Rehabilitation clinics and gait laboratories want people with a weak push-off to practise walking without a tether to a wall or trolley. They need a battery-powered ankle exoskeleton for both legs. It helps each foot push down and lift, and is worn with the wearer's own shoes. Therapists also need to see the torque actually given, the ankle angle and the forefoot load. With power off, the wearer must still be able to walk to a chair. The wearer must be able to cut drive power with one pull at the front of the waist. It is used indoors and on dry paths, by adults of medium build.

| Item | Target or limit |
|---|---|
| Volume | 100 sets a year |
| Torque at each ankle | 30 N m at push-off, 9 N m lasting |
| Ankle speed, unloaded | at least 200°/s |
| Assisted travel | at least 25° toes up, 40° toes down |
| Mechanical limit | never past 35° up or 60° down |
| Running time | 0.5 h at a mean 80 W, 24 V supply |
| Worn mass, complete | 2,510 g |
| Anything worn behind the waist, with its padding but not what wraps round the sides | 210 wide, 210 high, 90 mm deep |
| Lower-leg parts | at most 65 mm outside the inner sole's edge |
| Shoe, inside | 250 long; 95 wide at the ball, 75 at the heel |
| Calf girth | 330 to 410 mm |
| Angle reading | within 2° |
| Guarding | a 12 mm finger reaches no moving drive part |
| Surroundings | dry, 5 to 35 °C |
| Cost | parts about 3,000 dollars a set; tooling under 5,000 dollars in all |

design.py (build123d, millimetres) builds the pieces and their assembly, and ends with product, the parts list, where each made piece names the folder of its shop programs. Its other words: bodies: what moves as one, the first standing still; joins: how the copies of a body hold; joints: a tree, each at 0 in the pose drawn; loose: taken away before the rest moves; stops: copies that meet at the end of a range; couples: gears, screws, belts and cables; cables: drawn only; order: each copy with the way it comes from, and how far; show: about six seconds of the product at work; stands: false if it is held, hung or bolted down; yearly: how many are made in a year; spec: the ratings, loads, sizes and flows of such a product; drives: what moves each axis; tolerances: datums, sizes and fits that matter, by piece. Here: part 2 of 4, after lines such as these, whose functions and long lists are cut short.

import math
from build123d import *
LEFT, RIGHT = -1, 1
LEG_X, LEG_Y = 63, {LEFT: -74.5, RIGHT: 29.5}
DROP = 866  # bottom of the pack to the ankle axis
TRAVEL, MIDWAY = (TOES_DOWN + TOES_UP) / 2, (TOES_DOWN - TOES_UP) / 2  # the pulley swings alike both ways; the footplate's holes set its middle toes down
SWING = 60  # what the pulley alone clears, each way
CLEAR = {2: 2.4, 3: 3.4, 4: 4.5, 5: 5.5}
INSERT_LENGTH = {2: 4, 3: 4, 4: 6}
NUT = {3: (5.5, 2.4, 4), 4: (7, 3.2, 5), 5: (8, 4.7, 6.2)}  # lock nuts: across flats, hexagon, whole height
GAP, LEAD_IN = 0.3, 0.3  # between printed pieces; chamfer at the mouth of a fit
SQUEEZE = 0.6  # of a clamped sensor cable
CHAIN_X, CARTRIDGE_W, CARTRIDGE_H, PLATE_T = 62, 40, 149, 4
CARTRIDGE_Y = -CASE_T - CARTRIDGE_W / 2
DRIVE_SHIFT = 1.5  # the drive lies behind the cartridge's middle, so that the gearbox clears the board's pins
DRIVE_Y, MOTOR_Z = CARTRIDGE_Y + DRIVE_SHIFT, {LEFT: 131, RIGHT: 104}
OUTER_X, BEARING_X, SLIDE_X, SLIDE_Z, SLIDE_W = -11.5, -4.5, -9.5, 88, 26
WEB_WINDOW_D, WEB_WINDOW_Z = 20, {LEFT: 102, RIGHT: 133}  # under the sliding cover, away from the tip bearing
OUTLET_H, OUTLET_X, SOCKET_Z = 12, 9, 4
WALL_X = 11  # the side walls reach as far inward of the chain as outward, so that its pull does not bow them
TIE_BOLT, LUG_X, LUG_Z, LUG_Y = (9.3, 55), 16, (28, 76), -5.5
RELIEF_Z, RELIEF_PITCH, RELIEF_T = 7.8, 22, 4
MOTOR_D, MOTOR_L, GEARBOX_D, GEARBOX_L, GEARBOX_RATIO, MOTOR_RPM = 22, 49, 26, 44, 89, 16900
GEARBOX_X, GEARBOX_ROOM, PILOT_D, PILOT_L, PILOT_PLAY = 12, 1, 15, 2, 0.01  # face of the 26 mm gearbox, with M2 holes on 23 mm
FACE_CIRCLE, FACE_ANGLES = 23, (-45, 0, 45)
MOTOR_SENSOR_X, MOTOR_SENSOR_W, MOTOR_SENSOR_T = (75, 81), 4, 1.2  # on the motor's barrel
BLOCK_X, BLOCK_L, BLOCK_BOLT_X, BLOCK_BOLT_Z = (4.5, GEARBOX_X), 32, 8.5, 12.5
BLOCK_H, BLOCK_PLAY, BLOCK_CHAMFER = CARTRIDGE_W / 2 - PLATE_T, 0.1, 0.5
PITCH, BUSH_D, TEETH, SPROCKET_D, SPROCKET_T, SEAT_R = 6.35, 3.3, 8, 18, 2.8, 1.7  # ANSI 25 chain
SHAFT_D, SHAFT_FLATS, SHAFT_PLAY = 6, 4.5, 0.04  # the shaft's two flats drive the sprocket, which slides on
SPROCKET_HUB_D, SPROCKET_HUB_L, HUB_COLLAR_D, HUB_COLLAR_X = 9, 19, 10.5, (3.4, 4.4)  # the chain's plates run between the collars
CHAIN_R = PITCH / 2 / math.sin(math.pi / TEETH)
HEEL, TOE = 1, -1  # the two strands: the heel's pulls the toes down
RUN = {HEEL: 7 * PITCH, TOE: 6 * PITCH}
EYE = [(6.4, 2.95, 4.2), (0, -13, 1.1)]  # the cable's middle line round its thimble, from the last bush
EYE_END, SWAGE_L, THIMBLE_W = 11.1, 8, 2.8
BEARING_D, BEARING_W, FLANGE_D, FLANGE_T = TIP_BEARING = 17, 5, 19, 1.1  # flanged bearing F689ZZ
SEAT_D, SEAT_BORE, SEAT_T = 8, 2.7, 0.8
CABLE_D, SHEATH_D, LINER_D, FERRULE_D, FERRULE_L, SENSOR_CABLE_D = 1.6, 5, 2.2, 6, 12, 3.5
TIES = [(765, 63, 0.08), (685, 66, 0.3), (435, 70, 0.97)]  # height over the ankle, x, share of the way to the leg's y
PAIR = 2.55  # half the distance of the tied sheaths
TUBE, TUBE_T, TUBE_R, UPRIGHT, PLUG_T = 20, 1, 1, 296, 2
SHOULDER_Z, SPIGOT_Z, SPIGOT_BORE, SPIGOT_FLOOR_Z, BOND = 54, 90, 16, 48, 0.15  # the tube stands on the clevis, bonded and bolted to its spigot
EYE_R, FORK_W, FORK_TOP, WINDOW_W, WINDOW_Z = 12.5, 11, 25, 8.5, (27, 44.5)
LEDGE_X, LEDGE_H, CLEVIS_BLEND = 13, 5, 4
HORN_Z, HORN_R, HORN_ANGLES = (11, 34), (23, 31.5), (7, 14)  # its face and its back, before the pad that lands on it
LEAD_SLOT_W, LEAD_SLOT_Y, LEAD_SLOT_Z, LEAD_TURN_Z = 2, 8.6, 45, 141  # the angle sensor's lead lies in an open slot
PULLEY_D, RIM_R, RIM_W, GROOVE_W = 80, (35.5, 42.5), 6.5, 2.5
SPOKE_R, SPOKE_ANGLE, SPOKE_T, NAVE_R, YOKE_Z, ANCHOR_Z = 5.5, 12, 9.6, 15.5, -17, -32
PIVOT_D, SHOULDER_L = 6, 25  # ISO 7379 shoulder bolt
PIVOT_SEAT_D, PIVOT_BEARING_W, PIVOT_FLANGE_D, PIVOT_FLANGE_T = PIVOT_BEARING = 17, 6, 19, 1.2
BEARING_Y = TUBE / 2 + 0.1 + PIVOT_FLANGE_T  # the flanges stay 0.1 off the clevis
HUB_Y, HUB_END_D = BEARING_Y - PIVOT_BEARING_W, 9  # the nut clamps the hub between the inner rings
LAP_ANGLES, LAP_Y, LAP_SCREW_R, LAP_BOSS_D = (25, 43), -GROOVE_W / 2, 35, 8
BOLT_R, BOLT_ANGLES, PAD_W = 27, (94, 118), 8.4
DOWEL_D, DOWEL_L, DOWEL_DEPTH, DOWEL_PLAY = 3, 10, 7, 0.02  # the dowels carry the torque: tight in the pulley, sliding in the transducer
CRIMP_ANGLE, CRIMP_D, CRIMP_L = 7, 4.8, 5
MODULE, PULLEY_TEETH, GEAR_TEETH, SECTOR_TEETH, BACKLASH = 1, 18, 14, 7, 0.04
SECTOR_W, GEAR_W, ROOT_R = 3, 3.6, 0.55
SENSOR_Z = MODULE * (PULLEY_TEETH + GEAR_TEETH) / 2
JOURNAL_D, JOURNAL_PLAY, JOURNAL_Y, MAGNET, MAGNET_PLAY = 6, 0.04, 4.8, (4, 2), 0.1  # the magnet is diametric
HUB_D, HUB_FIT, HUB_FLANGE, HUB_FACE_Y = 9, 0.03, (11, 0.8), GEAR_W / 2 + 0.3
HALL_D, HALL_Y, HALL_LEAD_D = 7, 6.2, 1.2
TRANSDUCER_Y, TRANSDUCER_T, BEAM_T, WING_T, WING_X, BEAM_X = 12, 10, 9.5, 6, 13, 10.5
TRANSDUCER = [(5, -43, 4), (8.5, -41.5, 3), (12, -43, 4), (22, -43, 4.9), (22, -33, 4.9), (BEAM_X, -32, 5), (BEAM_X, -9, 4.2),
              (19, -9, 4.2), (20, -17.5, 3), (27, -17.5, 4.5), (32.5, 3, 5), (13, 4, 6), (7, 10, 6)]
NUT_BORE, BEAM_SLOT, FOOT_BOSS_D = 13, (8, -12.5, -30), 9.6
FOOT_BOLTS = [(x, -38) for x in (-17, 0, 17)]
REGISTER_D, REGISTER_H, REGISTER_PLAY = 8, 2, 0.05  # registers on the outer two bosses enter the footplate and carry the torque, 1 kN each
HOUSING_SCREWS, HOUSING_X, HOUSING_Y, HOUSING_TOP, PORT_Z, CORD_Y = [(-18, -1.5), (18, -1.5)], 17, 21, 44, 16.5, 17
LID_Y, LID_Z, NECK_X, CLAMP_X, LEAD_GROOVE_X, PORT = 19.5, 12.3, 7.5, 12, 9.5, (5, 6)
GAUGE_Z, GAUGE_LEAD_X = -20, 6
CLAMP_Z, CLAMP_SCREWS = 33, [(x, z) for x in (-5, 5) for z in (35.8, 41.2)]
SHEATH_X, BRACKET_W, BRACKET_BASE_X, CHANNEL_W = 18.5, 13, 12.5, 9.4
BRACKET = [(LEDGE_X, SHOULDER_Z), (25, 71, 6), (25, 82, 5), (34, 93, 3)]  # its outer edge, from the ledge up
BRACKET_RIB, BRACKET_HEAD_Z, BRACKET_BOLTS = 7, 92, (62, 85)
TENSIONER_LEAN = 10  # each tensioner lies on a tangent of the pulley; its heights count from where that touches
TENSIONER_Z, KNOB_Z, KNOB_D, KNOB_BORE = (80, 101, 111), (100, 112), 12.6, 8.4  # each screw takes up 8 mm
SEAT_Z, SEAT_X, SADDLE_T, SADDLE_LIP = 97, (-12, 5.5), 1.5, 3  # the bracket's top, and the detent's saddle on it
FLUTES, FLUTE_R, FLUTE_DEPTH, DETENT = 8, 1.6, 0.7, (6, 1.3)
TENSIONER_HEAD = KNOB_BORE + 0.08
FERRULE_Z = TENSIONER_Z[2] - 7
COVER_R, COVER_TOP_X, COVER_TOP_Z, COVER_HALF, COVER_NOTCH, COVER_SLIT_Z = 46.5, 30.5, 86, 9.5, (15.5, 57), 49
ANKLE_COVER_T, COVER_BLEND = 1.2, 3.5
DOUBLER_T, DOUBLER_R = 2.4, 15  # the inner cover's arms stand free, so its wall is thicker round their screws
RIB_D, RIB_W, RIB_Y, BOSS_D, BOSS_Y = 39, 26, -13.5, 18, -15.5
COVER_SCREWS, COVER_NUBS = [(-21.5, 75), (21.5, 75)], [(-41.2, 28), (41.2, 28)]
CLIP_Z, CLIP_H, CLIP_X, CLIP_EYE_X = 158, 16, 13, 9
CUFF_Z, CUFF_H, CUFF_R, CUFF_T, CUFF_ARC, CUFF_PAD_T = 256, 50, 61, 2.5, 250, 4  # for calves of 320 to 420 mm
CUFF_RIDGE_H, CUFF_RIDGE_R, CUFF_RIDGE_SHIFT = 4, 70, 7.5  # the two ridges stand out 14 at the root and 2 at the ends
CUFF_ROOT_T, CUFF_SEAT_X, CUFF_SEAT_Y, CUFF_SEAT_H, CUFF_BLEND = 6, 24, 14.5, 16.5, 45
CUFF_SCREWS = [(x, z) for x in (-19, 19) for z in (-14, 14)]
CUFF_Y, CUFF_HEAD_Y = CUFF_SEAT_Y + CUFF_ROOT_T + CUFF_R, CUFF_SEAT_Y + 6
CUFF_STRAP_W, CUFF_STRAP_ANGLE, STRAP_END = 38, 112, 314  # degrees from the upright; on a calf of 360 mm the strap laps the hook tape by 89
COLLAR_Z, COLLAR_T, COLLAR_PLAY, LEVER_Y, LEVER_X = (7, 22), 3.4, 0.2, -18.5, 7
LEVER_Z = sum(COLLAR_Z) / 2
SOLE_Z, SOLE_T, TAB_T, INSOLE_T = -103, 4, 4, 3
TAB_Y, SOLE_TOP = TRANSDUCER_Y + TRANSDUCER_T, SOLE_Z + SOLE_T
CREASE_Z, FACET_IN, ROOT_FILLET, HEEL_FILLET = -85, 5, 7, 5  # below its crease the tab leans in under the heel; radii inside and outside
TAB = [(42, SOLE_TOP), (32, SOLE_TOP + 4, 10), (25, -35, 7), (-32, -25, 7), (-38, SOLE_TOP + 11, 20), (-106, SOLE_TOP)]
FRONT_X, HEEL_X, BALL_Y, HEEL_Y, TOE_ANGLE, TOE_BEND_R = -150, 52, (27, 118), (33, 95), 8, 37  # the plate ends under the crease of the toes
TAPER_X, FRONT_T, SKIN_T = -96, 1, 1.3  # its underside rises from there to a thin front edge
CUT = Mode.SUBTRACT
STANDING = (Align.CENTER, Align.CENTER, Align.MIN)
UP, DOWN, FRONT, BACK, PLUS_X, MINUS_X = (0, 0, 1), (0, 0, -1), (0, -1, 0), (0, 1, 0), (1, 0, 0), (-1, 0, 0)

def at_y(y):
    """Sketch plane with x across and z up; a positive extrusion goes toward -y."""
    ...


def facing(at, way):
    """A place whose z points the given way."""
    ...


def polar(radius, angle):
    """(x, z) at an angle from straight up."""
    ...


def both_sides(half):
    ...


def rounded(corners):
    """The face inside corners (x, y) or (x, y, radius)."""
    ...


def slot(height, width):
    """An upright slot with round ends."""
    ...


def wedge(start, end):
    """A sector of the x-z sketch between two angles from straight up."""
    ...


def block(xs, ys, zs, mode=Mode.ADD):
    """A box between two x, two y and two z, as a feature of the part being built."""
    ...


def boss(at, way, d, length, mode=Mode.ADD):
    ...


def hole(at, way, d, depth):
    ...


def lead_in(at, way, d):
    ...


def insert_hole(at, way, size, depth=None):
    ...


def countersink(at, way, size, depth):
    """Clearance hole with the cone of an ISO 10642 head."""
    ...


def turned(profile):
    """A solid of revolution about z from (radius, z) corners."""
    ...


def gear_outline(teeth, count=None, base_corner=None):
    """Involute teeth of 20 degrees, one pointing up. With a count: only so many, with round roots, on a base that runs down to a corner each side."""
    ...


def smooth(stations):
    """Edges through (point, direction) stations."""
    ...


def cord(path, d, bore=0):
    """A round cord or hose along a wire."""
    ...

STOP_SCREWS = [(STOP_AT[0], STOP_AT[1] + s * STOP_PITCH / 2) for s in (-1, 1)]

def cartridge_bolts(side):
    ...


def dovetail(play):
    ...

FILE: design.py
def cartridge(side):
    """A channel that takes the chain's pull between motor and sheaths."""
    motor, tie, half, wide = MOTOR_Z[side], TIE_BOLT[1], CARTRIDGE_W / 2, BLOCK_X[1] + 1
    top = [(wide, CARTRIDGE_H, 3)] if side == LEFT else [(wide, motor + 21, 5), (6, motor + 29, 5), (6, CARTRIDGE_H, 3)]
    with BuildPart() as part:
        with BuildSketch(Plane.XZ):
            add(rounded([(OUTER_X, 0), (OUTLET_X, 0), (OUTLET_X, OUTLET_H + 3, 20), (WALL_X, OUTLET_H + 15, 20), (WALL_X, tie - 13, 8), (wide, tie - 5, 5), (wide, tie + 5, 5),
                         (WALL_X, tie + 13, 8), (WALL_X, motor - 28, 5), (wide, motor - 20, 5), *top, (OUTER_X, CARTRIDGE_H)]))
        extrude(amount=half, both=True)
        block((OUTER_X + 3, wide), (-BLOCK_H, BLOCK_H), (OUTLET_H, SLIDE_Z - 3), CUT)
        block((BEARING_X, wide), (-BLOCK_H, BLOCK_H), (OUTLET_H, CARTRIDGE_H - 3), CUT)
        block((BLOCK_X[0] - 0.5, wide), (-BLOCK_H, BLOCK_H), (SLIDE_Z, CARTRIDGE_H), CUT)
        boss((TIE_BOLT[0], -half, tie), BACK, 7, CARTRIDGE_W)
        with BuildSketch(Plane.YZ.offset(OUTER_X)):
            with Locations((0, (OUTLET_H + SLIDE_Z) / 2 - 1.5)), GridLocations(10, 35, 3, 2):
                SlotOverall(29, 6, rotation=90)
        extrude(amount=3, mode=CUT)
        hole((SLIDE_X, 0, WEB_WINDOW_Z[side]), PLUS_X, WEB_WINDOW_D, BEARING_W)
        # Tip bearing and the track of its cover
        with BuildSketch(Plane.XY.offset(SLIDE_Z)):
            add(dovetail(0))
        extrude(amount=CARTRIDGE_H - SLIDE_Z, mode=CUT)
        hole((SLIDE_X, DRIVE_SHIFT, motor), PLUS_X, BEARING_D, BEARING_W)
        hole((SLIDE_X, DRIVE_SHIFT, motor), PLUS_X, FLANGE_D + 0.6, FLANGE_T)
        # Sheath sockets
        for y in (DRIVE_SHIFT - CHAIN_R, DRIVE_SHIFT + CHAIN_R):
            with Locations(facing((0, y, 0), DOWN)):
                Cone(6, 4.5, 5, align=STANDING)
            hole((0, y, SOCKET_Z), DOWN, FERRULE_D + 0.4, FERRULE_L)
            hole((0, y, SOCKET_Z), UP, SEAT_BORE, OUTLET_H - SOCKET_Z)
            with BuildSketch(Plane.XY.offset(SOCKET_Z + SEAT_T)):  # the seat washer slides in from the side
                SlotCenterPoint((OUTER_X, y), (0, y), SEAT_D + 2 * GAP)
            extrude(amount=-SEAT_T - 2 * GAP, mode=CUT)
        for y in (-RELIEF_PITCH / 2, RELIEF_PITCH / 2):
            insert_hole((OUTLET_X, y, RELIEF_Z), MINUS_X, 2, 5)
        for x, z in cartridge_bolts(side):
            hole((x, -half, z), BACK, CLEAR[3], CARTRIDGE_W)
            insert_hole((x, half, z), FRONT, 3, INSERT_LENGTH[3])
        for z in LUG_Z:
            with BuildSketch(at_y(LUG_Y - CARTRIDGE_Y)):
                add(rounded([(5, z - 4), (LUG_X + 4, z - 4, 3.9), (LUG_X + 4, z + 4, 3.9), (5, z + 4)]))
                with Locations((LUG_X, z)):
                    Circle(CLEAR[3] / 2, mode=CUT)
            extrude(amount=PLATE_T)
        if side == LEFT:
            for x, z in STOP_SCREWS:
                insert_hole((x + CHAIN_X, -half, z), BACK, 2, PLATE_T)
        else:
            mirror(about=Plane.YZ, mode=Mode.REPLACE)
    return part.part


def make_left_cartridge():
    return cartridge(LEFT)


def make_right_cartridge():
    return cartridge(RIGHT)


def make_sliding_cover():
    """Slides down over the tip bearing and keeps it in."""
    with BuildPart() as part:
        with BuildSketch(Plane.XY.offset(SLIDE_Z)):
            add(dovetail(GAP))
        extrude(amount=CARTRIDGE_H - SLIDE_Z)
        with BuildSketch(Plane.YZ.offset(OUTER_X)):
            with Locations((0, CARTRIDGE_H - 5)):
                SlotOverall(12, 3)
        extrude(amount=0.7, mode=CUT)
    return part.part


def make_strain_relief():
    """Squeezes the sensor cable against the outlet block; z out of its seat."""
    with BuildPart() as part:
        with BuildSketch():
            SlotCenterToCenter(RELIEF_PITCH, 7.5)
            with GridLocations(RELIEF_PITCH, 0, 2, 1):
                Circle(CLEAR[2] / 2, mode=CUT)
        extrude(amount=RELIEF_T)
        block((-4.5, 4.5), (-3.75, 3.75), (0, RELIEF_T + 1.5))
        with BuildSketch(Plane.XZ):
            RectangleRounded(SENSOR_CABLE_D + SQUEEZE, 2 * (SENSOR_CABLE_D - SQUEEZE), 1.5)
        extrude(amount=4, both=True, mode=CUT)
    return part.part


FACE_HOLES = [polar(FACE_CIRCLE / 2, s * (90 + angle)) for s in (1, -1) for angle in FACE_ANGLES]  # y, z
BLOCK_Y = [s * (BLOCK_H - BLOCK_PLAY) - DRIVE_SHIFT for s in (-1, 1)]


def make_motor_block():
    """Mounts the gearbox, and carries the sprocket's inner bearing in line with its pilot."""
    with BuildPart() as part:
        block(BLOCK_X, BLOCK_Y, (-BLOCK_L / 2, BLOCK_L / 2))
        chamfer(part.faces().sort_by(Axis.X)[0].edges().filter_by(Axis.Z), BLOCK_CHAMFER)
        hole((BLOCK_X[0], 0, 0), PLUS_X, PILOT_D, BLOCK_X[1] - BLOCK_X[0])
        hole((BLOCK_X[0], 0, 0), PLUS_X, BEARING_D, BEARING_W)
        lead_in((BLOCK_X[0], 0, 0), PLUS_X, BEARING_D)
        lead_in((BLOCK_X[1], 0, 0), MINUS_X, PILOT_D)
        for y, z in FACE_HOLES:
            countersink((BLOCK_X[0], y, z), PLUS_X, 2, BLOCK_X[1] - BLOCK_X[0])
        for z in (-BLOCK_BOLT_Z, BLOCK_BOLT_Z):
            hole((BLOCK_BOLT_X, BLOCK_Y[0], z), BACK, CLEAR[3], 2 * BLOCK_H)
    return part.part


def sprocket_outline():
    """Roller seats joined by flanks that are struck from the neighbouring seat."""
    step = 360 / TEETH
    with BuildSketch() as sketch:
        RegularPolygon(CHAIN_R, TEETH)
        for k in range(TEETH):
            seats = [Face(Wire.make_circle(PITCH - SEAT_R, Plane(polar(CHAIN_R, step * j)))) for j in (k, k + 1)]
            add(seats[0].intersect(seats[1]).faces())
        with PolarLocations(CHAIN_R, TEETH):
            Circle(SEAT_R, mode=CUT)
        Circle(SPROCKET_D / 2, mode=Mode.INTERSECT)
    return sketch.sketch


def flatted(play=0):
    """The section of the gearbox's shaft."""
    with BuildSketch() as sketch:
        Circle((SHAFT_D - play) / 2)
        Rectangle(SHAFT_FLATS - play, 2 * SHAFT_D, mode=Mode.INTERSECT)
    return sketch.sketch


def make_sprocket():
    """Its hub runs in a bearing on each side of the chain, and its collars keep it between them. The gearbox's shaft floats in the greased bore and gives only torque."""
    r, collar, (inner, outer), end = SPROCKET_HUB_D / 2, HUB_COLLAR_D / 2, HUB_COLLAR_X, SPROCKET_HUB_L / 2
    half = [(r, inner), (collar, inner), (collar, outer), (r, outer), (r, end - LEAD_IN), (r - LEAD_IN, end), (0, end)]
    with BuildPart() as part:
        extrude(sprocket_outline(), amount=SPROCKET_T / 2, both=True)
        add(turned(half + [(radius, -z) for radius, z in reversed(half)]))
        extrude(flatted(), amount=end, both=True, mode=CUT)
        for s in (-1, 1):
            with Locations(facing((0, 0, s * end), (0, 0, -s))):
                Cone(SHAFT_D / 2 + LEAD_IN, 0, SHAFT_D / 2 + LEAD_IN, align=STANDING, mode=CUT)
    return part.part


def make_gearbox():
    with BuildPart() as part:
        boss((GEARBOX_X, 0, 0), PLUS_X, GEARBOX_D, GEARBOX_L)
        boss((GEARBOX_X, 0, 0), MINUS_X, PILOT_D - PILOT_PLAY, PILOT_L)
        hole((GEARBOX_X - PILOT_L, 0, 0), PLUS_X, SHAFT_D + 0.06, 14)
        for y, z in FACE_HOLES:
            hole((GEARBOX_X, y, z), PLUS_X, 2, 6)
    return part.part


def make_motor():
    with BuildPart() as part:
        boss((GEARBOX_X + GEARBOX_L, 0, 0), PLUS_X, MOTOR_D, MOTOR_L)
        chamfer(part.edges().filter_by(GeomType.CIRCLE), 0.5)
        boss((GEARBOX_X + GEARBOX_L + MOTOR_L, 0, 0), PLUS_X, 6, 1.5)
    return part.part


def make_motor_sensor():
    """Thermistor on the motor's barrel, on the side away from the other drive."""
    with BuildPart() as part:
        block(MOTOR_SENSOR_X, (-MOTOR_SENSOR_W / 2, MOTOR_SENSOR_W / 2), (MOTOR_D / 2 - 0.5, MOTOR_D / 2 + MOTOR_SENSOR_T))
        hole((GEARBOX_X, 0, 0), PLUS_X, MOTOR_D, GEARBOX_L + MOTOR_L)
    return part.part


def make_gearbox_shaft():
    tip, root = SLIDE_X + 0.5, GEARBOX_X - PILOT_L
    with BuildPart() as part:
        extrude(Plane.YZ.offset(tip) * flatted(SHAFT_PLAY), amount=root - tip)
        chamfer(part.faces().sort_by(Axis.X)[0].edges(), LEAD_IN)
        boss((root, 0, 0), PLUS_X, SHAFT_D, 13.9)
    return part.part


def bearing_inner(bore, size):
    outside, width = size[:2]
    r = bore / 2 + 0.16 * (outside - bore)
    return turned([(bore / 2, 0), (r, 0), (r, width), (bore / 2, width)])


def bearing_outer(bore, size):
    """Outer ring with its shields; z = 0 at the outer face of its flange, if it has one."""
    outside, width, *flange = size
    r, shield = bore / 2 + 0.16 * (outside - bore) + 0.03, outside / 2 - 1
    rim = [(flange[0] / 2, 0), (flange[0] / 2, flange[1]), (outside / 2, flange[1])] if flange else [(outside / 2 - 0.3, 0), (outside / 2, 0.3)]
    return turned([(r, 0.3), (shield, 0.3), (shield, 0), *rim, (outside / 2, width - 0.3),
                   (outside / 2 - 0.3, width), (shield, width), (shield, width - 0.3), (r, width - 0.3)])


# ======================================================================== Transmission, in the pack's coordinates
def in_leg(side, heelward, y, z):
    return Vector(side * (LEG_X - heelward), LEG_Y[side] + y, z - DROP)


TENSIONERS = {s: Rot(0, -s * TENSIONER_LEAN, 0) * Pos(s * PULLEY_D / 2, 0, 0) for s in (-1, 1)}


def on_tangent(side, strand, height):
    return in_leg(side, *(TENSIONERS[strand] * Pos(0, 0, height)).position)


def tie_stations(side):
    """Middle and direction of the cable bundle at each tie."""
    points = [Vector(side * CHAIN_X, CARTRIDGE_Y, 0), *(Vector(side * x, CARTRIDGE_Y + share * (LEG_Y[side] - CARTRIDGE_Y), z - DROP) for z, x, share in TIES), in_leg(side, 0, 0, UPRIGHT)]
    return [(here, (after - before).normalized()) for before, here, after in zip(points, points[1:], points[2:])]


def sheath_path(side, strand):
    top = Vector(side * CHAIN_X, DRIVE_Y + strand * CHAIN_R, SOCKET_Z - 1)
    aim = on_tangent(side, strand, 0) - on_tangent(side, strand, 1)
    return smooth([(top, DOWN), (top - Vector(0, 0, FERRULE_L), DOWN),
                   *((point + Vector(0, strand * PAIR, 0), way) for point, way in tie_stations(side)),
                   (in_leg(side, strand * 15.3, 0, UPRIGHT), (-side * strand * 0.085, 0, -1)),
                   *((in_leg(side, strand * SHEATH_X, 0, z), DOWN) for z in (CLIP_Z + 60, CLIP_Z - 3)),
                   *((on_tangent(side, strand, FERRULE_Z + rise), aim) for rise in (FERRULE_L, 1))])


def sheath(side, strand):
    return cord(Wire(sheath_path(side, strand)), SHEATH_D, LINER_D)


def chain_end(side, strand):
    return Vector(side * CHAIN_X, DRIVE_Y + strand * CHAIN_R, MOTOR_Z[side] - RUN[strand])


def eye_path():
    return Plane.YZ * rounded(both_sides(EYE)).outer_wire()


def drive_loop(side):
    """The open chain with a steel cable swaged to each end."""
    wrap = [polar(CHAIN_R, 90 - k * 360 / TEETH) for k in range(TEETH // 2 + 1)]
    pins = [(CHAIN_R, -z * PITCH) for z in range(round(RUN[HEEL] / PITCH), 0, -1)] + wrap + [(-CHAIN_R, -z * PITCH) for z in range(1, round(RUN[TOE] / PITCH) + 1)]
    plane = Plane.YZ.shift_origin((0, DRIVE_Y, MOTOR_Z[side])).offset(side * CHAIN_X)
    run, touch = [], []
    for strand in (HEEL, TOE):
        housed, meets = sheath_path(side, strand), on_tangent(side, strand, 0)
        run += [Edge.make_line(chain_end(side, strand) - Vector(0, 0, EYE_END), housed[0] @ 0), *housed, Edge.make_line(housed[-1] @ 1, meets)]
        touch.append(meets)
    with BuildPart() as part:
        for outer in (0, 1):
            for s in (-1, 1):
                with BuildSketch(plane.offset(s * (1.6 + 0.75 * outer))):
                    for a, b in list(zip(pins, pins[1:]))[outer::2]:
                        SlotCenterPoint((Vector(a) + Vector(b)) / 2, b, 5.8 - 0.8 * outer)
                extrude(amount=s * 0.75)
        for k, pin in enumerate(pins):
            end = k in (0, len(pins) - 1)  # the last bush has no pin; it carries the thimble
            with Locations(plane), Locations(pin):
                Cylinder(BUSH_D / 2, 4 if end else 7.6)
        for strand in (HEEL, TOE):
            add(cord(eye_path(), CABLE_D - 0.1).moved(Location(chain_end(side, strand))))
        add(cord(Wire([*run, Edge.make_three_point_arc(touch[0], in_leg(side, 0, 0, -PULLEY_D / 2), touch[1])]), CABLE_D))
    return part.part


def make_cable_guide():
    """A thimble through the last link: it lies on the bush, and bends the cable over 7 mm."""
    eye = rounded(both_sides(EYE))
    with BuildPart() as part:
        with BuildSketch(Plane.YZ):
            add(eye)
            offset(amount=-CABLE_D / 2 - 0.5, kind=Kind.INTERSECTION, mode=CUT)
        extrude(amount=THIMBLE_W / 2, both=True)
        add(cord(eye_path(), CABLE_D), mode=CUT)
        block((-2, 2), (-5, 5), (-EYE_END - 1, 2.6 - EYE_END), CUT)
    return part.part


def make_swage():
    with BuildPart() as part:
        with BuildSketch():
            SlotOverall(6, 4, rotation=90)
            Circle(CABLE_D / 2, mode=CUT)
        extrude(amount=-SWAGE_L)
    return part.part


def make_crimp():
    return turned([(0.95, -CRIMP_L / 2), (CRIMP_D / 2, -CRIMP_L / 2), (CRIMP_D / 2, CRIMP_L / 2), (0.95, CRIMP_L / 2)])


def make_seat_washer():
    return turned([(SEAT_BORE / 2, 0), (SEAT_D / 2, 0), (SEAT_D / 2, SEAT_T), (SEAT_BORE / 2, SEAT_T)])


def make_ferrule():
    return turned([(LINER_D / 2, 0), (FERRULE_D / 2, 0), (FERRULE_D / 2, FERRULE_L), (SHEATH_D / 2, FERRULE_L), (SHEATH_D / 2, 1), (LINER_D / 2, 1)])


def make_cable_tie():
    """Round two sheaths and the sensor cable, which lies toward +x."""
    r = SHEATH_D / 2
    inside = rounded([(-r, -PAIR - r, r), (2, -PAIR - r, r), (5.4, -1.4, 1.7), (5.4, 1.4, 1.7), (2, PAIR + r, r), (-r, PAIR + r, r)])
    with BuildPart() as part:
        with BuildSketch():
            add(Face(inside.outer_wire().offset_2d(0.8)))
            with Locations((0, PAIR + r + 2)):
                Rectangle(4, 3)
            add(inside, mode=CUT)
        extrude(amount=1.25, both=True)
    return part.part


# ======================================================================== Ankle unit
def make_upright():
    with BuildPart() as part:
        with BuildSketch(Plane.XY.offset(SHOULDER_Z)):
            RectangleRounded(TUBE, TUBE, TUBE_R)
            Rectangle(TUBE - 2 * TUBE_T, TUBE - 2 * TUBE_T, mode=CUT)
        extrude(amount=UPRIGHT - PLUG_T - SHOULDER_Z)
        hole((0, -TUBE / 2, CLIP_Z), BACK, CLEAR[3], TUBE)
        for z in BRACKET_BOLTS:
            hole((-TUBE / 2, 0, z), PLUS_X, CLEAR[3], TUBE)
    return part.part


def make_upright_plug():
    """Ribbed insert that closes the tube's top."""
    with BuildPart() as part:
        with BuildSketch():
            RectangleRounded(TUBE, TUBE, TUBE_R)
        extrude(amount=PLUG_T)
        chamfer(part.faces().sort_by(Axis.Z)[-1].edges(), 0.6)
        with BuildSketch():
            RectangleRounded(TUBE - 2 * TUBE_T, TUBE - 2 * TUBE_T, 2)
            RectangleRounded(TUBE - 4 * TUBE_T, TUBE - 4 * TUBE_T, 1, mode=CUT)
        extrude(amount=-10)
    return part.part


def spigot_plan():
    side = TUBE - 2 * (TUBE_T + BOND)
    with BuildSketch() as plan:
        RectangleRounded(side, side, TUBE_R)
    return plan.sketch


def cheek_plan():
    """The bearing's eye, and the neck up to the shoulder."""
    with BuildSketch() as plan:
        Circle(EYE_R)
        Rectangle(TUBE, SHOULDER_Z, align=(Align.CENTER, Align.MIN))
        fillet([v for v in plan.vertices() if 0 < v.Y < EYE_R], 2 * CLEVIS_BLEND)
    return plan.sketch


def horn_plan():
    """The ankle's stops: at each end of the travel one of the pulley's pads lands in a horn's seat."""
    lands = BOLT_ANGLES[0] - TRAVEL
    face, back = (lands - angle for angle in HORN_ANGLES)
    with BuildSketch() as plan:
        add(rounded(both_sides([(EYE_R, 0), (EYE_R, HORN_Z[0], 2 * CLEVIS_BLEND), *(polar(r, face) for r in HORN_R), (*polar(HORN_R[1], back), CLEVIS_BLEND),
                                (TUBE / 2, HORN_Z[1], CLEVIS_BLEND), (TUBE / 2, WINDOW_Z[1])])))
        with Locations(*(polar(BOLT_R, s * lands) for s in (-1, 1))):
            Circle(PAD_W / 2, mode=CUT)
    return plan.sketch


def ledge_plan():
    return rounded(both_sides([(TUBE / 2, WINDOW_Z[1] - 2), (TUBE / 2, SHOULDER_Z - LEDGE_H - 3, CLEVIS_BLEND), (LEDGE_X, SHOULDER_Z - LEDGE_H, 1), (LEDGE_X, SHOULDER_Z)]))


def clevis_slots():
    """The fork for the pulley's spoke and the sensor's gear, and the window for its rim, with round ends that spread the cuff's twist."""
    return [Pos(0, (low + high) / 2) * slot(high - low, width) for width, low, high in ((FORK_W, -TUBE, FORK_TOP), (WINDOW_W, *WINDOW_Z))]

def make_clevis():
    """Seats the pivot bearings and sensor hubs, and bears the brackets on its ledges."""
    with BuildPart() as part:  # under the ankle cover
        extrude(Plane.XZ * cheek_plan(), amount=TUBE / 2, both=True)
        extrude(Plane.XZ * ledge_plan(), amount=BRACKET_W / 2, both=True)
        extrude(at_y(FORK_W / 2) * horn_plan(), amount=(TUBE - FORK_W) / 2, dir=BACK)
        extrude(Plane.XY.offset(SHOULDER_Z) * spigot_plan(), amount=SPIGOT_Z - SHOULDER_Z)
        chamfer(part.faces().sort_by(Axis.Z)[-1].edges(), LEAD_IN)
        hole((0, 0, SPIGOT_Z), DOWN, SPIGOT_BORE, SPIGOT_Z - SPIGOT_FLOOR_Z)
        with BuildSketch(Plane.YZ):
            add(clevis_slots())
            with Locations(*((0, z) for z in BRACKET_BOLTS)):
                Circle(CLEAR[3] / 2)
        extrude(amount=2 * TUBE, both=True, mode=CUT)
        for z, d in ((0, PIVOT_SEAT_D), (SENSOR_Z, HUB_D)):
            hole((0, -TUBE / 2, z), BACK, d, TUBE)
        with BuildSketch(at_y(LEAD_SLOT_Y)):
            SlotCenterPoint((0, (SENSOR_Z + LEAD_SLOT_Z) / 2), (0, LEAD_SLOT_Z), LEAD_SLOT_W)
        extrude(amount=-TUBE, mode=CUT)
    return part.part


def rim_section():
    floor = (PULLEY_D - CABLE_D) / 2
    half = [(RIM_R[0], RIM_W / 2), (RIM_R[1], RIM_W / 2), (RIM_R[1], GROOVE_W / 2), (floor, GROOVE_W / 2)]
    return rounded(half + [(r, -y) for r, y in reversed(half)])


LAP_SCREWS = [polar(LAP_SCREW_R, s * sum(LAP_ANGLES) / 2) for s in (-1, 1)]
PULLEY_BOLTS = [polar(BOLT_R, s * angle) for s in (-1, 1) for angle in BOLT_ANGLES]
DOWELS = [polar(BOLT_R, s * sum(BOLT_ANGLES) / 2) for s in (-1, 1)]
CRIMPS = [Rot(0, -s * CRIMP_ANGLE, 0) * facing((0, 0, 0.05 - PULLEY_D / 2), (-s, 0, 0)) for s in (-1, 1)]  # z toward the notch


SPOKE_APEX = SPOKE_R / math.sin(math.radians(SPOKE_ANGLE))


def spoke_edge(z):
    return (SPOKE_APEX - z) * math.tan(math.radians(SPOKE_ANGLE)), z


def pulley_plan():
    """Rim and yoke. The yoke's upper edges clear the clevis by 0.8 at either end of its swing."""
    clear, lean, spread = TUBE / 2 + 0.8, math.radians(SWING), math.tan(math.radians(SPOKE_ANGLE))
    notch = (SPOKE_APEX * spread * math.cos(lean) - clear) / (spread * math.cos(lean) + math.sin(lean))
    far = polar(PULLEY_D, SWING + math.degrees(math.asin(clear / PULLEY_D)))
    seat = [(CRIMPS[1] * Pos(0, 0, -CRIMP_L / 2)).position + Vector(*polar(1, 180 - CRIMP_ANGLE)).rotate(Axis.X, 90) * k for k in (-4.2, 6)]
    with BuildSketch() as sketch:
        Circle(RIM_R[0])
        add(rounded(both_sides([spoke_edge(0), (*spoke_edge(notch), 3), far, (far[0], YOKE_Z)])), mode=CUT)
        with Locations((0, ANCHOR_Z)):
            Rectangle(PULLEY_D, PULLEY_D, align=(Align.CENTER, Align.MAX), mode=CUT)
        with Locations(*LAP_SCREWS):
            Circle(LAP_BOSS_D / 2, mode=CUT)
        fillet([v for v in sketch.vertices() if abs(math.hypot(v.X, v.Y) - RIM_R[0]) < 0.01 and abs(v.X) > 0.1], 3)
    with BuildSketch() as plan:
        Circle(RIM_R[1])
        add(sketch.sketch, mode=CUT)
        add(rounded([(s * p.X, p.Z, r) for s in (1, -1) for p, r in list(zip(seat, (1.6, 0)))[::s]]), mode=CUT)  # the crimps bear on the flanks of this notch
    return plan.sketch


def nave_plan():
    with BuildSketch() as plan:
        add(pulley_plan())
        add(rounded(both_sides([spoke_edge(YOKE_Z), (0, SPOKE_APEX, SPOKE_R)])))
        Circle(NAVE_R, mode=Mode.INTERSECT)
    return plan.sketch


def sector_plan():
    return gear_outline(PULLEY_TEETH, SECTOR_TEETH, spoke_edge(-3))


def pad_plan():
    with BuildSketch() as plan:
        for a, b in (PULLEY_BOLTS[:2], PULLEY_BOLTS[2:]):
            SlotCenterPoint((Vector(a) + Vector(b)) / 2, b, PAD_W)
    return plan.sketch


def make_pulley():
    """Turns inside the clevis."""
    with BuildPart() as part:
        with BuildSketch(Plane.XZ):
            add(pulley_plan())
        extrude(amount=RIM_W / 2, both=True)
        with BuildSketch(Plane.XZ):
            Circle(RIM_R[1] + 1)
            Circle((PULLEY_D - CABLE_D) / 2, mode=CUT)
        extrude(amount=GROOVE_W / 2, both=True, mode=CUT)
        for y, angle in ((RIM_W, LAP_ANGLES[0]), (0, LAP_ANGLES[1])):  # gap and laps for the bridge
            with BuildSketch(at_y(LAP_Y - y)):
                add(wedge(-angle, angle))
            extrude(amount=-2 * RIM_W, mode=CUT)
        extrude(at_y(0) * pad_plan(), amount=TRANSDUCER_Y, dir=BACK)  # the transducer's seats
        # Hub and spoke, with the teeth that turn the sensor
        extrude(Plane.XZ * nave_plan(), amount=SPOKE_T / 2, both=True)
        extrude(Plane.XZ * sector_plan(), amount=SECTOR_W / 2, both=True)
        boss((0, -HUB_Y, 0), BACK, HUB_END_D, 2 * HUB_Y)
        hole((0, -HUB_Y, 0), BACK, PIVOT_D, 2 * HUB_Y)
        lead_in((0, -HUB_Y, 0), BACK, PIVOT_D)
        for x, z in PULLEY_BOLTS:
            countersink((x, -RIM_W / 2, z), BACK, 3, TUBE)
        for x, z in DOWELS:
            hole((x, TRANSDUCER_Y, z), FRONT, DOWEL_D, DOWEL_DEPTH)
            hole((x, TRANSDUCER_Y, z), FRONT, DOWEL_D - 0.2, TUBE)
            lead_in((x, TRANSDUCER_Y, z), FRONT, DOWEL_D)
        for x, z in LAP_SCREWS:
            countersink((x, -RIM_W / 2, z), BACK, 2, RIM_W)
    return part.part


def make_pulley_bridge():
    """Closes the rim through the clevis's window."""
    with BuildPart() as part:
        with BuildSketch():
            add(rim_section())
        revolve(axis=Axis.Y)
        for x, z in LAP_SCREWS:
            boss((x, LAP_Y, z), BACK, LAP_BOSS_D, RIM_W / 2 - LAP_Y)
        for y, angle in ((RIM_W, LAP_ANGLES[1]), (LAP_Y, LAP_ANGLES[0])):
            with BuildSketch(at_y(y)):
                add(wedge(angle - 0.3, 360.3 - angle))
            extrude(amount=2 * RIM_W, mode=CUT)
        for x, z in LAP_SCREWS:
            hole((x, LAP_Y, z), BACK, CLEAR[2], RIM_W)
            insert_hole((x, RIM_W / 2, z), FRONT, 2, INSERT_LENGTH[2])
    return part.part


def beam_slot():
    width, top, bottom = BEAM_SLOT
    return Pos(0, (top + bottom) / 2) * slot(top - bottom, width)


def make_transducer():
    """A slotted beam between pulley and footplate, with gauges on its flanks."""
    with BuildPart() as part:
        with BuildSketch(at_y(TRANSDUCER_Y)):
            add(rounded(both_sides(TRANSDUCER)))
            add(beam_slot(), mode=CUT)
            Circle(NUT_BORE / 2, mode=CUT)
        extrude(amount=-BEAM_T)
        for s in (-1, 1):
            block((s * WING_X, s * PULLEY_D), (TRANSDUCER_Y + WING_T, TAB_Y), (-TUBE, TUBE), CUT)
        for x, z in FOOT_BOLTS[::2]:
            boss((x, TRANSDUCER_Y, z), BACK, REGISTER_D - REGISTER_PLAY, TRANSDUCER_T + REGISTER_H)
        for x, z in FOOT_BOLTS:
            boss((x, TRANSDUCER_Y, z), BACK, FOOT_BOSS_D, TRANSDUCER_T)
            hole((x, TRANSDUCER_Y, z), BACK, 5, TRANSDUCER_T + REGISTER_H)
        for x, z in PULLEY_BOLTS + HOUSING_SCREWS:
            hole((x, TRANSDUCER_Y, z), BACK, 3, TRANSDUCER_T)
        for x, z in DOWELS:
            hole((x, TRANSDUCER_Y, z), BACK, DOWEL_D + DOWEL_PLAY, TRANSDUCER_T)
            lead_in((x, TRANSDUCER_Y, z), BACK, DOWEL_D)
    return part.part


def make_strain_gauge():
    with BuildPart() as part:
        Box(6, 11, 0.3, align=STANDING)
    return part.part


def housing_outline(inset, low, high):
    return rounded(both_sides([(HOUSING_X - inset, low, 1), (HOUSING_X - inset, 22 - inset / 2, 2), (NECK_X - inset, 26 - inset / 2, 2), (NECK_X - inset, high)]))


def clamp_outline():
    with BuildSketch() as sketch:
        add(rounded(both_sides([(CLAMP_X, CLAMP_Z, 1), (CLAMP_X, HOUSING_TOP, 2)])))
    return sketch.sketch


def make_connector_housing():
    """An open box, wired on the bench: the leg's socket lies in its neck, those of force film and angle sensor in its ends."""
    with BuildPart() as part:
        with BuildSketch(at_y(TRANSDUCER_Y)):
            add(housing_outline(0, 10.6, CLAMP_Z))
            add(clamp_outline())
        extrude(amount=TRANSDUCER_Y - LID_Y)
        with BuildSketch(at_y(TRANSDUCER_Y + WING_T)):
            x, z = HOUSING_SCREWS[1]
            add(rounded([(x - 4, z - 4, 3.9), (x + 4, z - 4, 3.9), (x + 4, z + 6), (HOUSING_X, LID_Z - GAP), (9, LID_Z - GAP), (9, 10.6), (x - 4, z + 7)]))
            mirror(about=Plane.YZ)
            with Locations(*HOUSING_SCREWS):
                Circle(CLEAR[3] / 2, mode=CUT)
        extrude(amount=TRANSDUCER_Y + WING_T - HOUSING_Y)
        with BuildSketch(at_y(TRANSDUCER_Y + 1.2)):
            add(housing_outline(1.5, LID_Z + 0.7, CLAMP_Z - 1))
        extrude(amount=-TUBE, mode=CUT)
        block((-TUBE, TUBE), (LID_Y - PORT[0], LID_Y), (PORT_Z - PORT[1] / 2, PORT_Z + PORT[1] / 2), CUT)
        block((-TUBE, TUBE), (CORD_Y, TAB_Y), (CLAMP_Z - GAP, HOUSING_TOP), CUT)
        block((-SENSOR_CABLE_D / 2 - GAP, SENSOR_CABLE_D / 2 + GAP), (CORD_Y - SENSOR_CABLE_D / 2, TAB_Y), (CLAMP_Z - 2, CLAMP_Z), CUT)
        for x in (-GAUGE_LEAD_X, GAUGE_LEAD_X):
            block((x - 1, x + 1), (LID_Y - 2, LID_Y), (10, LID_Z + 1), CUT)
        hole((0, CORD_Y, CLAMP_Z - 1), UP, SENSOR_CABLE_D, HOUSING_TOP)
        for x in (-LEAD_GROOVE_X, LEAD_GROOVE_X):
            hole((x, CORD_Y - 0.5, CLAMP_Z - 1), UP, 1.3, HOUSING_TOP)
        for x, z in CLAMP_SCREWS:
            insert_hole((x, CORD_Y, z), FRONT, 2)
    return part.part


def make_cable_clamp():
    """Squeezes the sensor cable and the angle sensor's lead, and is the housing's lid."""
    with BuildPart() as part:
        with BuildSketch(at_y(CORD_Y)):
            add(clamp_outline())
            with Locations(*CLAMP_SCREWS):
                Circle(CLEAR[2] / 2, mode=CUT)
        extrude(amount=CORD_Y - HOUSING_Y)
        with BuildSketch(at_y(LID_Y)):
            add(housing_outline(0, LID_Z, CLAMP_Z))
        extrude(amount=LID_Y - HOUSING_Y)
        hole((0, CORD_Y - SQUEEZE, CLAMP_Z), UP, SENSOR_CABLE_D, HOUSING_TOP)
    return part.part


def port_socket():
    """A keyed socket with its plug in; z out of the housing's end."""
    with BuildPart() as part:
        block((0.05 - PORT[0] / 2, PORT[0] / 2 - 0.05), (0.05 - PORT[1] / 2, PORT[1] / 2 - 0.05), (-7, 1))
        block((-1.8, 1.8), (-2.3, 2.3), (1, 4))
    return part.part


def make_leg_socket():
    """Six ways at 1.25 mm, with the sensor cable's plug in; y out of its seat."""
    with BuildPart() as part:
        block((-5, 5), (0, 4.4), (0, 6.5))
        block((-4.6, 4.6), (0.6, 3.8), (6.5, 9))
    return part.part


def make_pivot_bolt():
    with BuildPart() as part:
        add(turned([(0, 4.5), (4.6, 4.5), (5, 4.1), (5, 0), (PIVOT_D / 2 - 0.01, 0), (PIVOT_D / 2 - 0.01, -SHOULDER_L),
                    (2.5, -SHOULDER_L), (2.5, -SHOULDER_L - 9.1), (2.1, -SHOULDER_L - 9.5), (0, -SHOULDER_L - 9.5)]))
        with BuildSketch(Plane.XY.offset(4.5)):
            RegularPolygon(1.5, 6, major_radius=False)
        extrude(amount=-2.5, mode=CUT)
    return part.part


WASHER_D, WASHER_BORE, WASHER_T, NUT_WASHER = HUB_END_D, 6.1, SHOULDER_L - 2 * BEARING_Y + 0.6, (10, 5.3, 1)


def make_pivot_washer():
    """Stands 0.6 past the bolt's shoulder, so that the nut clamps inner rings and hub, and nothing passes through the balls."""
    with BuildPart() as part:
        Cylinder(WASHER_D / 2, WASHER_T, align=STANDING)
        Hole(WASHER_BORE / 2)
    return part.part


def make_pivot_cap():
    """Six fingers, whose beads stand 0.25 over the bore, hold it; it pulls out for the spanner."""
    outside, inside, bead = NUT_BORE / 2 - GAP, NUT_BORE / 2 - GAP - 1, NUT_BORE / 2 + 0.25
    with BuildPart() as part:
        with BuildSketch(Plane.XZ):
            add(rounded([(inside, -6.5), (outside, -6.5), (bead, -5.5), (bead, -5), (outside, -4), (outside, 0),
                         (8.5, 0), (8.5, 1.5, 1), (6, 4.8, 3), (0, 4.8), (0, 3.5), (3.2, 3.5), (inside, 1)]))
        revolve(axis=Axis.Z)
        with BuildSketch():
            for angle in (0, 60, 120):
                Rectangle(2 * NUT_BORE, 1.5, rotation=angle)
        extrude(amount=-NUT_BORE, mode=CUT)
    return part.part


def make_gear_shaft():
    with BuildPart() as part:
        boss((0, -JOURNAL_Y, 0), BACK, JOURNAL_D - JOURNAL_PLAY, 2 * JOURNAL_Y)
        chamfer(part.edges().filter_by(GeomType.CIRCLE), LEAD_IN)
        extrude(Plane.XZ * gear_outline(GEAR_TEETH), amount=GEAR_W / 2, both=True)
        hole((0, JOURNAL_Y, 0), FRONT, MAGNET[0] + MAGNET_PLAY, MAGNET[1])
    return part.part


def make_sensor_hub():
    """Journal for the gear shaft, with a seat for the Hall sensor. Its lead leaves the open back by a slot, which the potting fills, and passes no hole."""
    bore, spigot, flange, end = JOURNAL_D / 2, (HUB_D - HUB_FIT) / 2, HUB_FLANGE[0] / 2, TUBE / 2 + HUB_FLANGE[1]
    with BuildPart() as part:
        with BuildSketch():
            add(rounded([(bore, HUB_FACE_Y), (spigot - LEAD_IN, HUB_FACE_Y), (spigot, HUB_FACE_Y + LEAD_IN), (spigot, TUBE / 2), (flange, TUBE / 2), (flange, end),
                         (HALL_D / 2, end), (HALL_D / 2, HALL_Y), (bore, HALL_Y)]))
        revolve(axis=Axis.Y)
        block((-LEAD_SLOT_W / 2, LEAD_SLOT_W / 2), (LEAD_SLOT_Y, end), (0, HUB_D), CUT)
    return part.part


def make_magnet():
    with BuildPart() as part:
        Cylinder(MAGNET[0] / 2, MAGNET[1], align=STANDING)
    return part.part


def make_hall_sensor():
    """The chip on its round carrier, potted in the hub."""
    with BuildPart() as part:
        boss((0, HALL_Y, 0), BACK, HALL_D - 0.1, 0.6)
        block((-1.5, 1.5), (HALL_Y - 0.8, HALL_Y), (-1.5, 1.5))
    return part.part


def on_seat(x):
    """(x, z) on the bracket's top, so far outward of the tensioner's axis."""
    point = (TENSIONERS[1] * Pos(x, 0, SEAT_Z)).position
    return point.X, point.Z


def bracket_plan():
    inner = TUBE / 2, on_seat(0)[1] - (on_seat(0)[0] - TUBE / 2) * math.tan(math.radians(TENSIONER_LEAN))
    return rounded([(TUBE / 2, SHOULDER_Z), *BRACKET, on_seat(SEAT_X[1]), inner])


def bracket_channels():
    """Room for bolt heads, nuts and cable, below and above the rib."""
    rib = COVER_SCREWS[1][1]
    return [Pos(0, (low + high) / 2) * slot(high - low, CHANNEL_W) for low, high in ((SHOULDER_Z - CHANNEL_W, rib - BRACKET_RIB / 2), (rib + BRACKET_RIB / 2, BRACKET_HEAD_Z))]


def make_sheath_bracket():
    """One each side of the upright. It stands on the clevis's ledge, which takes the sheath's 750 N; the upper bolt holds it in with 500 N."""
    with BuildPart() as part:
        extrude(Plane.XZ * bracket_plan(), amount=BRACKET_W / 2, both=True)
        with BuildSketch(Plane.YZ.offset(BRACKET_BASE_X)):
            add(bracket_channels())
        extrude(amount=2 * TUBE, mode=CUT)
        for z in BRACKET_BOLTS:
            hole((TUBE / 2, 0, z), PLUS_X, CLEAR[3], TUBE)
        x, z = COVER_SCREWS[1]
        hole((x, -BRACKET_W / 2, z), BACK, 3, BRACKET_W)
        with BuildSketch(Plane(TENSIONERS[1]).offset(SEAT_Z)):
            Circle(3)
        extrude(amount=TENSIONER_Z[0] - SEAT_Z, mode=CUT)
    return part.part


def make_tensioner_detent():
    """A saddle on the bracket's top. Its finger clicks into the knob's flutes and keeps the setting; it bends by 0.9 per cent."""
    (width, thickness), edge, face = DETENT, BRACKET_W / 2 + 0.1, -KNOB_D / 2 - 0.5
    with BuildPart() as part:
        block(SEAT_X, (-edge - SADDLE_T, edge + SADDLE_T), (SEAT_Z - SADDLE_LIP, SEAT_Z + SADDLE_T))
        block(SEAT_X, (-edge, edge), (SEAT_Z - SADDLE_LIP, SEAT_Z), CUT)
        hole((0, 0, SEAT_Z), UP, 6 + 2 * GAP, SADDLE_T)
        block((face - thickness, face), (-width / 2, width / 2), (SEAT_Z, KNOB_Z[1]))
        boss((FLUTE_DEPTH - FLUTE_R - KNOB_D / 2, 0, KNOB_Z[1]), DOWN, 2 * FLUTE_R, 3)
    return part.part


TENSIONER_BORE, TENSIONER_MOUTH, TENSIONER_RELIEF = 2.5, 3.8, (4.6, 2)


def make_tensioner_screw():
    """Hollow M6 screw with a socket for the 6 mm ferrule and a chamfered mouth that the cable leaves straight; the knob sits on its knurled head."""
    tip, neck, top = TENSIONER_Z
    bore, socket, head, relief = TENSIONER_BORE / 2, FERRULE_D / 2 + 0.05, TENSIONER_HEAD / 2, TENSIONER_RELIEF[0] / 2
    with BuildPart() as part:
        with BuildSketch(Plane.XZ):
            add(rounded([(bore, tip + (TENSIONER_MOUTH / 2 - bore) / math.tan(math.radians(30))), (TENSIONER_MOUTH / 2, tip), (2.3, tip), (3, tip + 0.7),
                         (3, neck - TENSIONER_RELIEF[1]), (relief, neck - TENSIONER_RELIEF[1]), (relief, neck), (head, neck), (head, top), (socket, top), (socket, FERRULE_Z), (bore, FERRULE_Z)]))
        revolve(axis=Axis.Z)
    return part.part


def make_tensioner_knob():
    (low, top), bore = KNOB_Z, KNOB_BORE / 2
    with BuildPart() as part:
        with BuildSketch(Plane.XZ):
            add(rounded([(bore, low + 0.8), (bore + 0.4, low), (KNOB_D / 2, low), (KNOB_D / 2, top - 0.6), (KNOB_D / 2 - 0.6, top), (bore, top)]))
        revolve(axis=Axis.Z)
        with BuildSketch(Plane.XY.offset(low)):
            with PolarLocations(KNOB_D / 2 - FLUTE_DEPTH + FLUTE_R, FLUTES):
                Circle(FLUTE_R)
        extrude(amount=top - low, mode=CUT)
    return part.part


def teardrop(inset, top):
    """The ankle cover's outline: a circle round the pulley, tapering up to the bracket."""
    corner = Vector(COVER_TOP_X, COVER_TOP_Z)
    angle = math.degrees(math.atan2(corner.X, corner.Y) + math.acos(COVER_R / corner.length))
    x, z = polar(COVER_R - inset, angle)
    end = x - (top - z) / math.tan(math.radians(angle))
    corners = [(-x, z), (-end, top), (end, top), (x, z)]
    return Face(Wire([Edge.make_three_point_arc((x, z), (0, inset - COVER_R), (-x, z)), *map(Edge.make_line, corners, corners[1:])]))


def keyhole(d, width, top):
    with BuildSketch() as sketch:
        Circle(d / 2)
        Rectangle(width, top, align=(Align.CENTER, Align.MIN))
    return sketch.sketch


def cover_dish(way, inset, top):
    with BuildPart() as part:
        extrude(Plane.XZ * teardrop(inset, top), amount=COVER_HALF - inset, dir=(0, way, 0))
        fillet([e for e in part.edges() if way * e.center().Y > COVER_HALF - inset - 0.1 and e.center().Z < top - 0.1], COVER_BLEND - inset)
    return part.part


def cover_half(way):
    """The dished half on that side of the pulley's plane."""
    top = COVER_TOP_Z - GAP
    with BuildPart() as part:
        add(cover_dish(way, 0, top))
        add(cover_dish(way, ANKLE_COVER_T, top + 1), mode=CUT)
        for x, z in COVER_NUBS:
            boss((x, 0, z), (0, way, 0), 7.4, 6)
        block((-COVER_NOTCH[0], COVER_NOTCH[0]), (-TUBE, TUBE), (COVER_NOTCH[1], top), CUT)
    return part.part


def make_outer_ankle_cover():
    with BuildPart() as part:
        add(cover_half(-1))
        with BuildSketch(at_y(-COVER_HALF)):
            add(keyhole(RIB_D, RIB_W, COVER_NOTCH[1]))
        extrude(amount=-RIB_Y - COVER_HALF)
        fillet(part.faces().sort_by(Axis.Y)[0].edges(), 1.8)
        with Locations(facing((0, RIB_Y, 0), FRONT)):
            Cone(BOSS_D / 2 + 1, BOSS_D / 2 - 1.5, RIB_Y - BOSS_Y, align=STANDING)
        with BuildSketch(Plane.XZ):
            add(keyhole(RIB_D - 5, RIB_W - 5, COVER_NOTCH[1] - 2.5))
        extrude(amount=-RIB_Y - ANKLE_COVER_T, mode=CUT)
        block((-TUBE / 2 - GAP, TUBE / 2 + GAP), (-TUBE / 2 - GAP, 0), (0, COVER_TOP_Z), CUT)
        hole((0, 0, 0), FRONT, 11, TUBE)
        for s in (-1, 1):
            block((s * 28, s * 42), (-TUBE, -4), (COVER_SLIT_Z - 1.2, COVER_SLIT_Z + 1.2), CUT)
        for x, z in COVER_SCREWS:
            boss((x, -BRACKET_W / 2, z), FRONT, BRACKET_RIB, COVER_HALF - BRACKET_W / 2)
            hole((x, 0, z), FRONT, CLEAR[3], TUBE)
        for x, z in COVER_NUBS:
            insert_hole((x, 0, z), FRONT, 2, 4.8)
    return part.part


def make_inner_ankle_cover():
    with BuildPart() as part:
        add(cover_dish(1, 0, COVER_TOP_Z))
        add(cover_dish(1, DOUBLER_T, COVER_TOP_Z + 1), mode=CUT)
        with BuildSketch(Plane.XZ):
            with Locations(*COVER_NUBS):
                Circle(DOUBLER_R)
        extrude(amount=-TUBE, mode=Mode.INTERSECT)
        add(cover_half(1))
        with BuildSketch(Plane.XZ):
            add(keyhole(2 * BOLT_R + 13, TUBE + 2 * GAP, COVER_TOP_Z))
            add(rounded(both_sides([(HORN_R[0], HORN_Z[0]), (HORN_R[0], HORN_Z[0] + 12), (TUBE / 2, HORN_Z[1] + 2)])))
        extrude(amount=-TUBE, mode=CUT)
        for x, z in COVER_NUBS:
            hole((x, 0, z), BACK, CLEAR[2], TUBE)
            hole((x, 4, z), BACK, 4.4, TUBE)
    return part.part


def make_sheath_clip():
    """Guides both sheaths, whose ferrules pass its eyes, and the sensor cable behind the upright."""
    with BuildPart() as part:
        with BuildSketch():
            add(rounded(both_sides([(CLIP_X, -CLIP_X, 3), (CLIP_X + 1, -5, 2), (SHEATH_X + 4.7, -5, 4.6), (SHEATH_X + 4.7, 5, 4.6), (CLIP_X + 1, 5, 2), (CLIP_X + 1, CORD_Y + 4.5, 4)])))
            RectangleRounded(TUBE + 2 * GAP, TUBE + 2 * GAP, 1, mode=CUT)
            with GridLocations(2 * SHEATH_X, 0, 2, 1):
                Circle(FERRULE_D / 2 + GAP, mode=CUT)
            with Locations((-CLIP_EYE_X, CORD_Y), (CLIP_EYE_X, CORD_Y)):
                Circle(SENSOR_CABLE_D / 2 + 0.7, mode=CUT)
                Rectangle(SENSOR_CABLE_D - SQUEEZE, TUBE, align=(Align.CENTER, Align.MIN), mode=CUT)  # the cable is pressed in from behind
        extrude(amount=CLIP_H / 2, both=True)
        with BuildSketch(Plane.XZ):
            add(rounded(both_sides([(CLIP_X - 1, -CLIP_H / 2, 4), (SHEATH_X + 5, -2.5), (SHEATH_X + 5, 2.5), (CLIP_X - 1, CLIP_H / 2, 4)])))
        extrude(amount=2 * TUBE, both=True, mode=Mode.INTERSECT)
        hole((0, -CLIP_X, 0), BACK, CLEAR[3], 2 * TUBE)
        with BuildSketch(at_y(CLIP_X - 0.5)):
            RegularPolygon(NUT[3][0] / 2 + 0.15, 6, major_radius=False)
        extrude(amount=-TUBE, mode=CUT)
    return part.part


# ======================================================================== Cuff (origin on the upright at the cuff's height
def make_cuff_clamp():
    """Two collars on one back plate: the lower one guides, and the cam lever draws the slit upper one shut on the upright."""
    bore, (low, high) = TUBE / 2 + COLLAR_PLAY, COLLAR_Z
    wall = bore + COLLAR_T
    with BuildPart() as part:
        with BuildSketch():
            add(rounded(both_sides([(wall, -wall, 2.5), (wall, CUFF_SEAT_Y)])))
        extrude(amount=high, both=True)
        block((-wall, wall), (-wall, bore), (-low, low), CUT)
        with BuildSketch(Plane.XY.offset(low)):
            add(rounded(both_sides([(LEVER_X, LEVER_Y - 5, 2), (LEVER_X, -bore)])))
        extrude(amount=high - low)
        with BuildSketch(at_y(CUFF_SEAT_Y)):
            with Locations(*((0, z) for x, z in CUFF_SCREWS[:2])):
                SlotOverall(2 * CUFF_SEAT_X, 11)
        extrude(amount=INSERT_LENGTH[4] + 0.5)
        with BuildSketch():
            RectangleRounded(2 * bore, 2 * bore, 1)
        extrude(amount=high, both=True, mode=CUT)
        block((-1, 1), (-2 * TUBE, 0), (low, high), CUT)
        hole((-wall, LEVER_Y, LEVER_Z), PLUS_X, CLEAR[4], 2 * wall)
        for x, z in CUFF_SCREWS:
            insert_hole((x, CUFF_SEAT_Y, z), FRONT, 4)
    return part.part


def make_cam_lever():
    """Quick-release lever on an M4 stud; z out of its seat."""
    with BuildPart() as part:
        boss((0, 0, 0), DOWN, 4, 2 * LEVER_X + 6)
        boss((0, 0, 0), UP, 9, 1.5)
        with BuildSketch(Plane.YZ):
            add(rounded([(5, 1.4, 4), (5, 11, 4), (-12, 10, 15), (-36, 6.5, 1.2), (-36, 3.5, 1.2), (-12, 6.5, 8), (-4, 1.4, 3)]))
        extrude(amount=4, both=True)
    return part.part


def band(radius, thickness, height, start, end):
    """Part of a ring round the calf, between two angles from the upright."""
    with BuildPart() as part:
        with BuildSketch(Plane(origin=(0, CUFF_Y, 0), x_dir=MINUS_X, z_dir=UP)):
            Circle(radius + thickness)
            Circle(radius, mode=CUT)
            add(wedge(start, end), mode=Mode.INTERSECT)
        extrude(amount=height / 2, both=True)
    return part.part


HOOK_T = 1.5
STRAP_R = CUFF_R + CUFF_T + HOOK_T
CUFF_RIVETS = [Pos(0, CUFF_Y, z) * Rot(0, 0, -CUFF_STRAP_ANGLE) * facing((0, -STRAP_R - 1.5, 0), FRONT) for z in (-10, 10)]


def make_cuff():
    middle, (x, y) = Plane(origin=(0, CUFF_Y, 0), x_dir=MINUS_X, z_dir=UP), polar(CUFF_R + 2, CUFF_BLEND)
    with BuildPart() as part:
        with BuildSketch(middle):
            Circle(CUFF_R + CUFF_T)
        extrude(amount=CUFF_H / 2, both=True)
        add(band(CUFF_R + HOOK_T, CUFF_T, CUFF_STRAP_W, CUFF_STRAP_ANGLE - 10, CUFF_ARC / 2 + 5))
        for s in (-1, 1):
            with BuildSketch(middle.offset(s * CUFF_H / 2)):
                with Locations((0, CUFF_RIDGE_SHIFT)):
                    Circle(CUFF_RIDGE_R)
            extrude(amount=-s * CUFF_RIDGE_H)
            with BuildSketch(middle.offset(s * CUFF_H / 2)):  # the seats run out into the wall
                add(rounded(both_sides([(x, y), (CUFF_SEAT_X + 5, CUFF_Y - CUFF_SEAT_Y)])))
            extrude(amount=-s * CUFF_SEAT_H)
        with BuildSketch(middle):
            add(wedge(-CUFF_ARC / 2, CUFF_ARC / 2))
            Circle(CUFF_R, mode=CUT)
        extrude(amount=CUFF_H, both=True, mode=Mode.INTERSECT)
        block((-CUFF_R, CUFF_R), (-CUFF_R, CUFF_SEAT_Y), (-CUFF_H, CUFF_H), CUT)
        for x, z in CUFF_SCREWS:
            hole((x, CUFF_HEAD_Y, z), BACK, 9.4, 2 * CUFF_ROOT_T)
            countersink((x, CUFF_HEAD_Y, z), FRONT, 4, CUFF_ROOT_T)
        with Locations(*CUFF_RIVETS):
            Cylinder(1.6, 12, mode=CUT)
        with Locations(*CUFF_RIVETS), Locations((0, 0, -5.5)):
            Cylinder(3.5, 2, mode=CUT)
    return part.part


PAD_ARC, PAD_H = CUFF_ARC - 6, CUFF_H - 2


def make_cuff_pad():
    return band(CUFF_R - CUFF_PAD_T, CUFF_PAD_T, PAD_H, -PAD_ARC / 2, PAD_ARC / 2)


def make_hook_tape():
    return band(CUFF_R + CUFF_T, HOOK_T, CUFF_STRAP_W, 1 - CUFF_ARC / 2, STRAP_END - 360)


def make_cuff_strap():
    with BuildPart() as part:
        add(band(STRAP_R, 1.5, CUFF_STRAP_W, CUFF_STRAP_ANGLE - 9, STRAP_END))
        with Locations(*CUFF_RIVETS):
            Cylinder(1.6, 12, mode=CUT)
    return part.part


# ======================================================================== Footplates
TAB_HOLES = [(p.X, p.Z) for p in (Vector(x, 0, z).rotate(Axis.Y, MIDWAY) for x, z in FOOT_BOLTS)]


def plate_section(stock=0):
    """Sole and tab across the foot, as corners (y, z, radius); the stock lies under the sole, outside the tab and beyond both tips."""
    top, lean = max(z for x, z, *r in TAB) + stock, FACET_IN / (CREASE_Z - SOLE_Z)
    return [(TAB_Y - stock, top, 0), (TAB_Y - stock, CREASE_Z + stock / lean, 0), (TAB_Y + FACET_IN + stock * lean, SOLE_Z - stock, HEEL_FILLET + stock), (BALL_Y[1] + stock, SOLE_Z - stock, 0),
            (BALL_Y[1] + stock, SOLE_TOP, 0), (TAB_Y + TAB_T + FACET_IN, SOLE_TOP, ROOT_FILLET), (TAB_Y + TAB_T, SOLE_TOP + CREASE_Z - SOLE_Z, 20), (TAB_Y + TAB_T, top, 0)]


def side_view():
    return rounded([(FRONT_X, SOLE_TOP - FRONT_T), (TAPER_X, SOLE_Z), (HEEL_X, SOLE_Z), (HEEL_X, SOLE_TOP), *TAB, (FRONT_X, SOLE_TOP)])
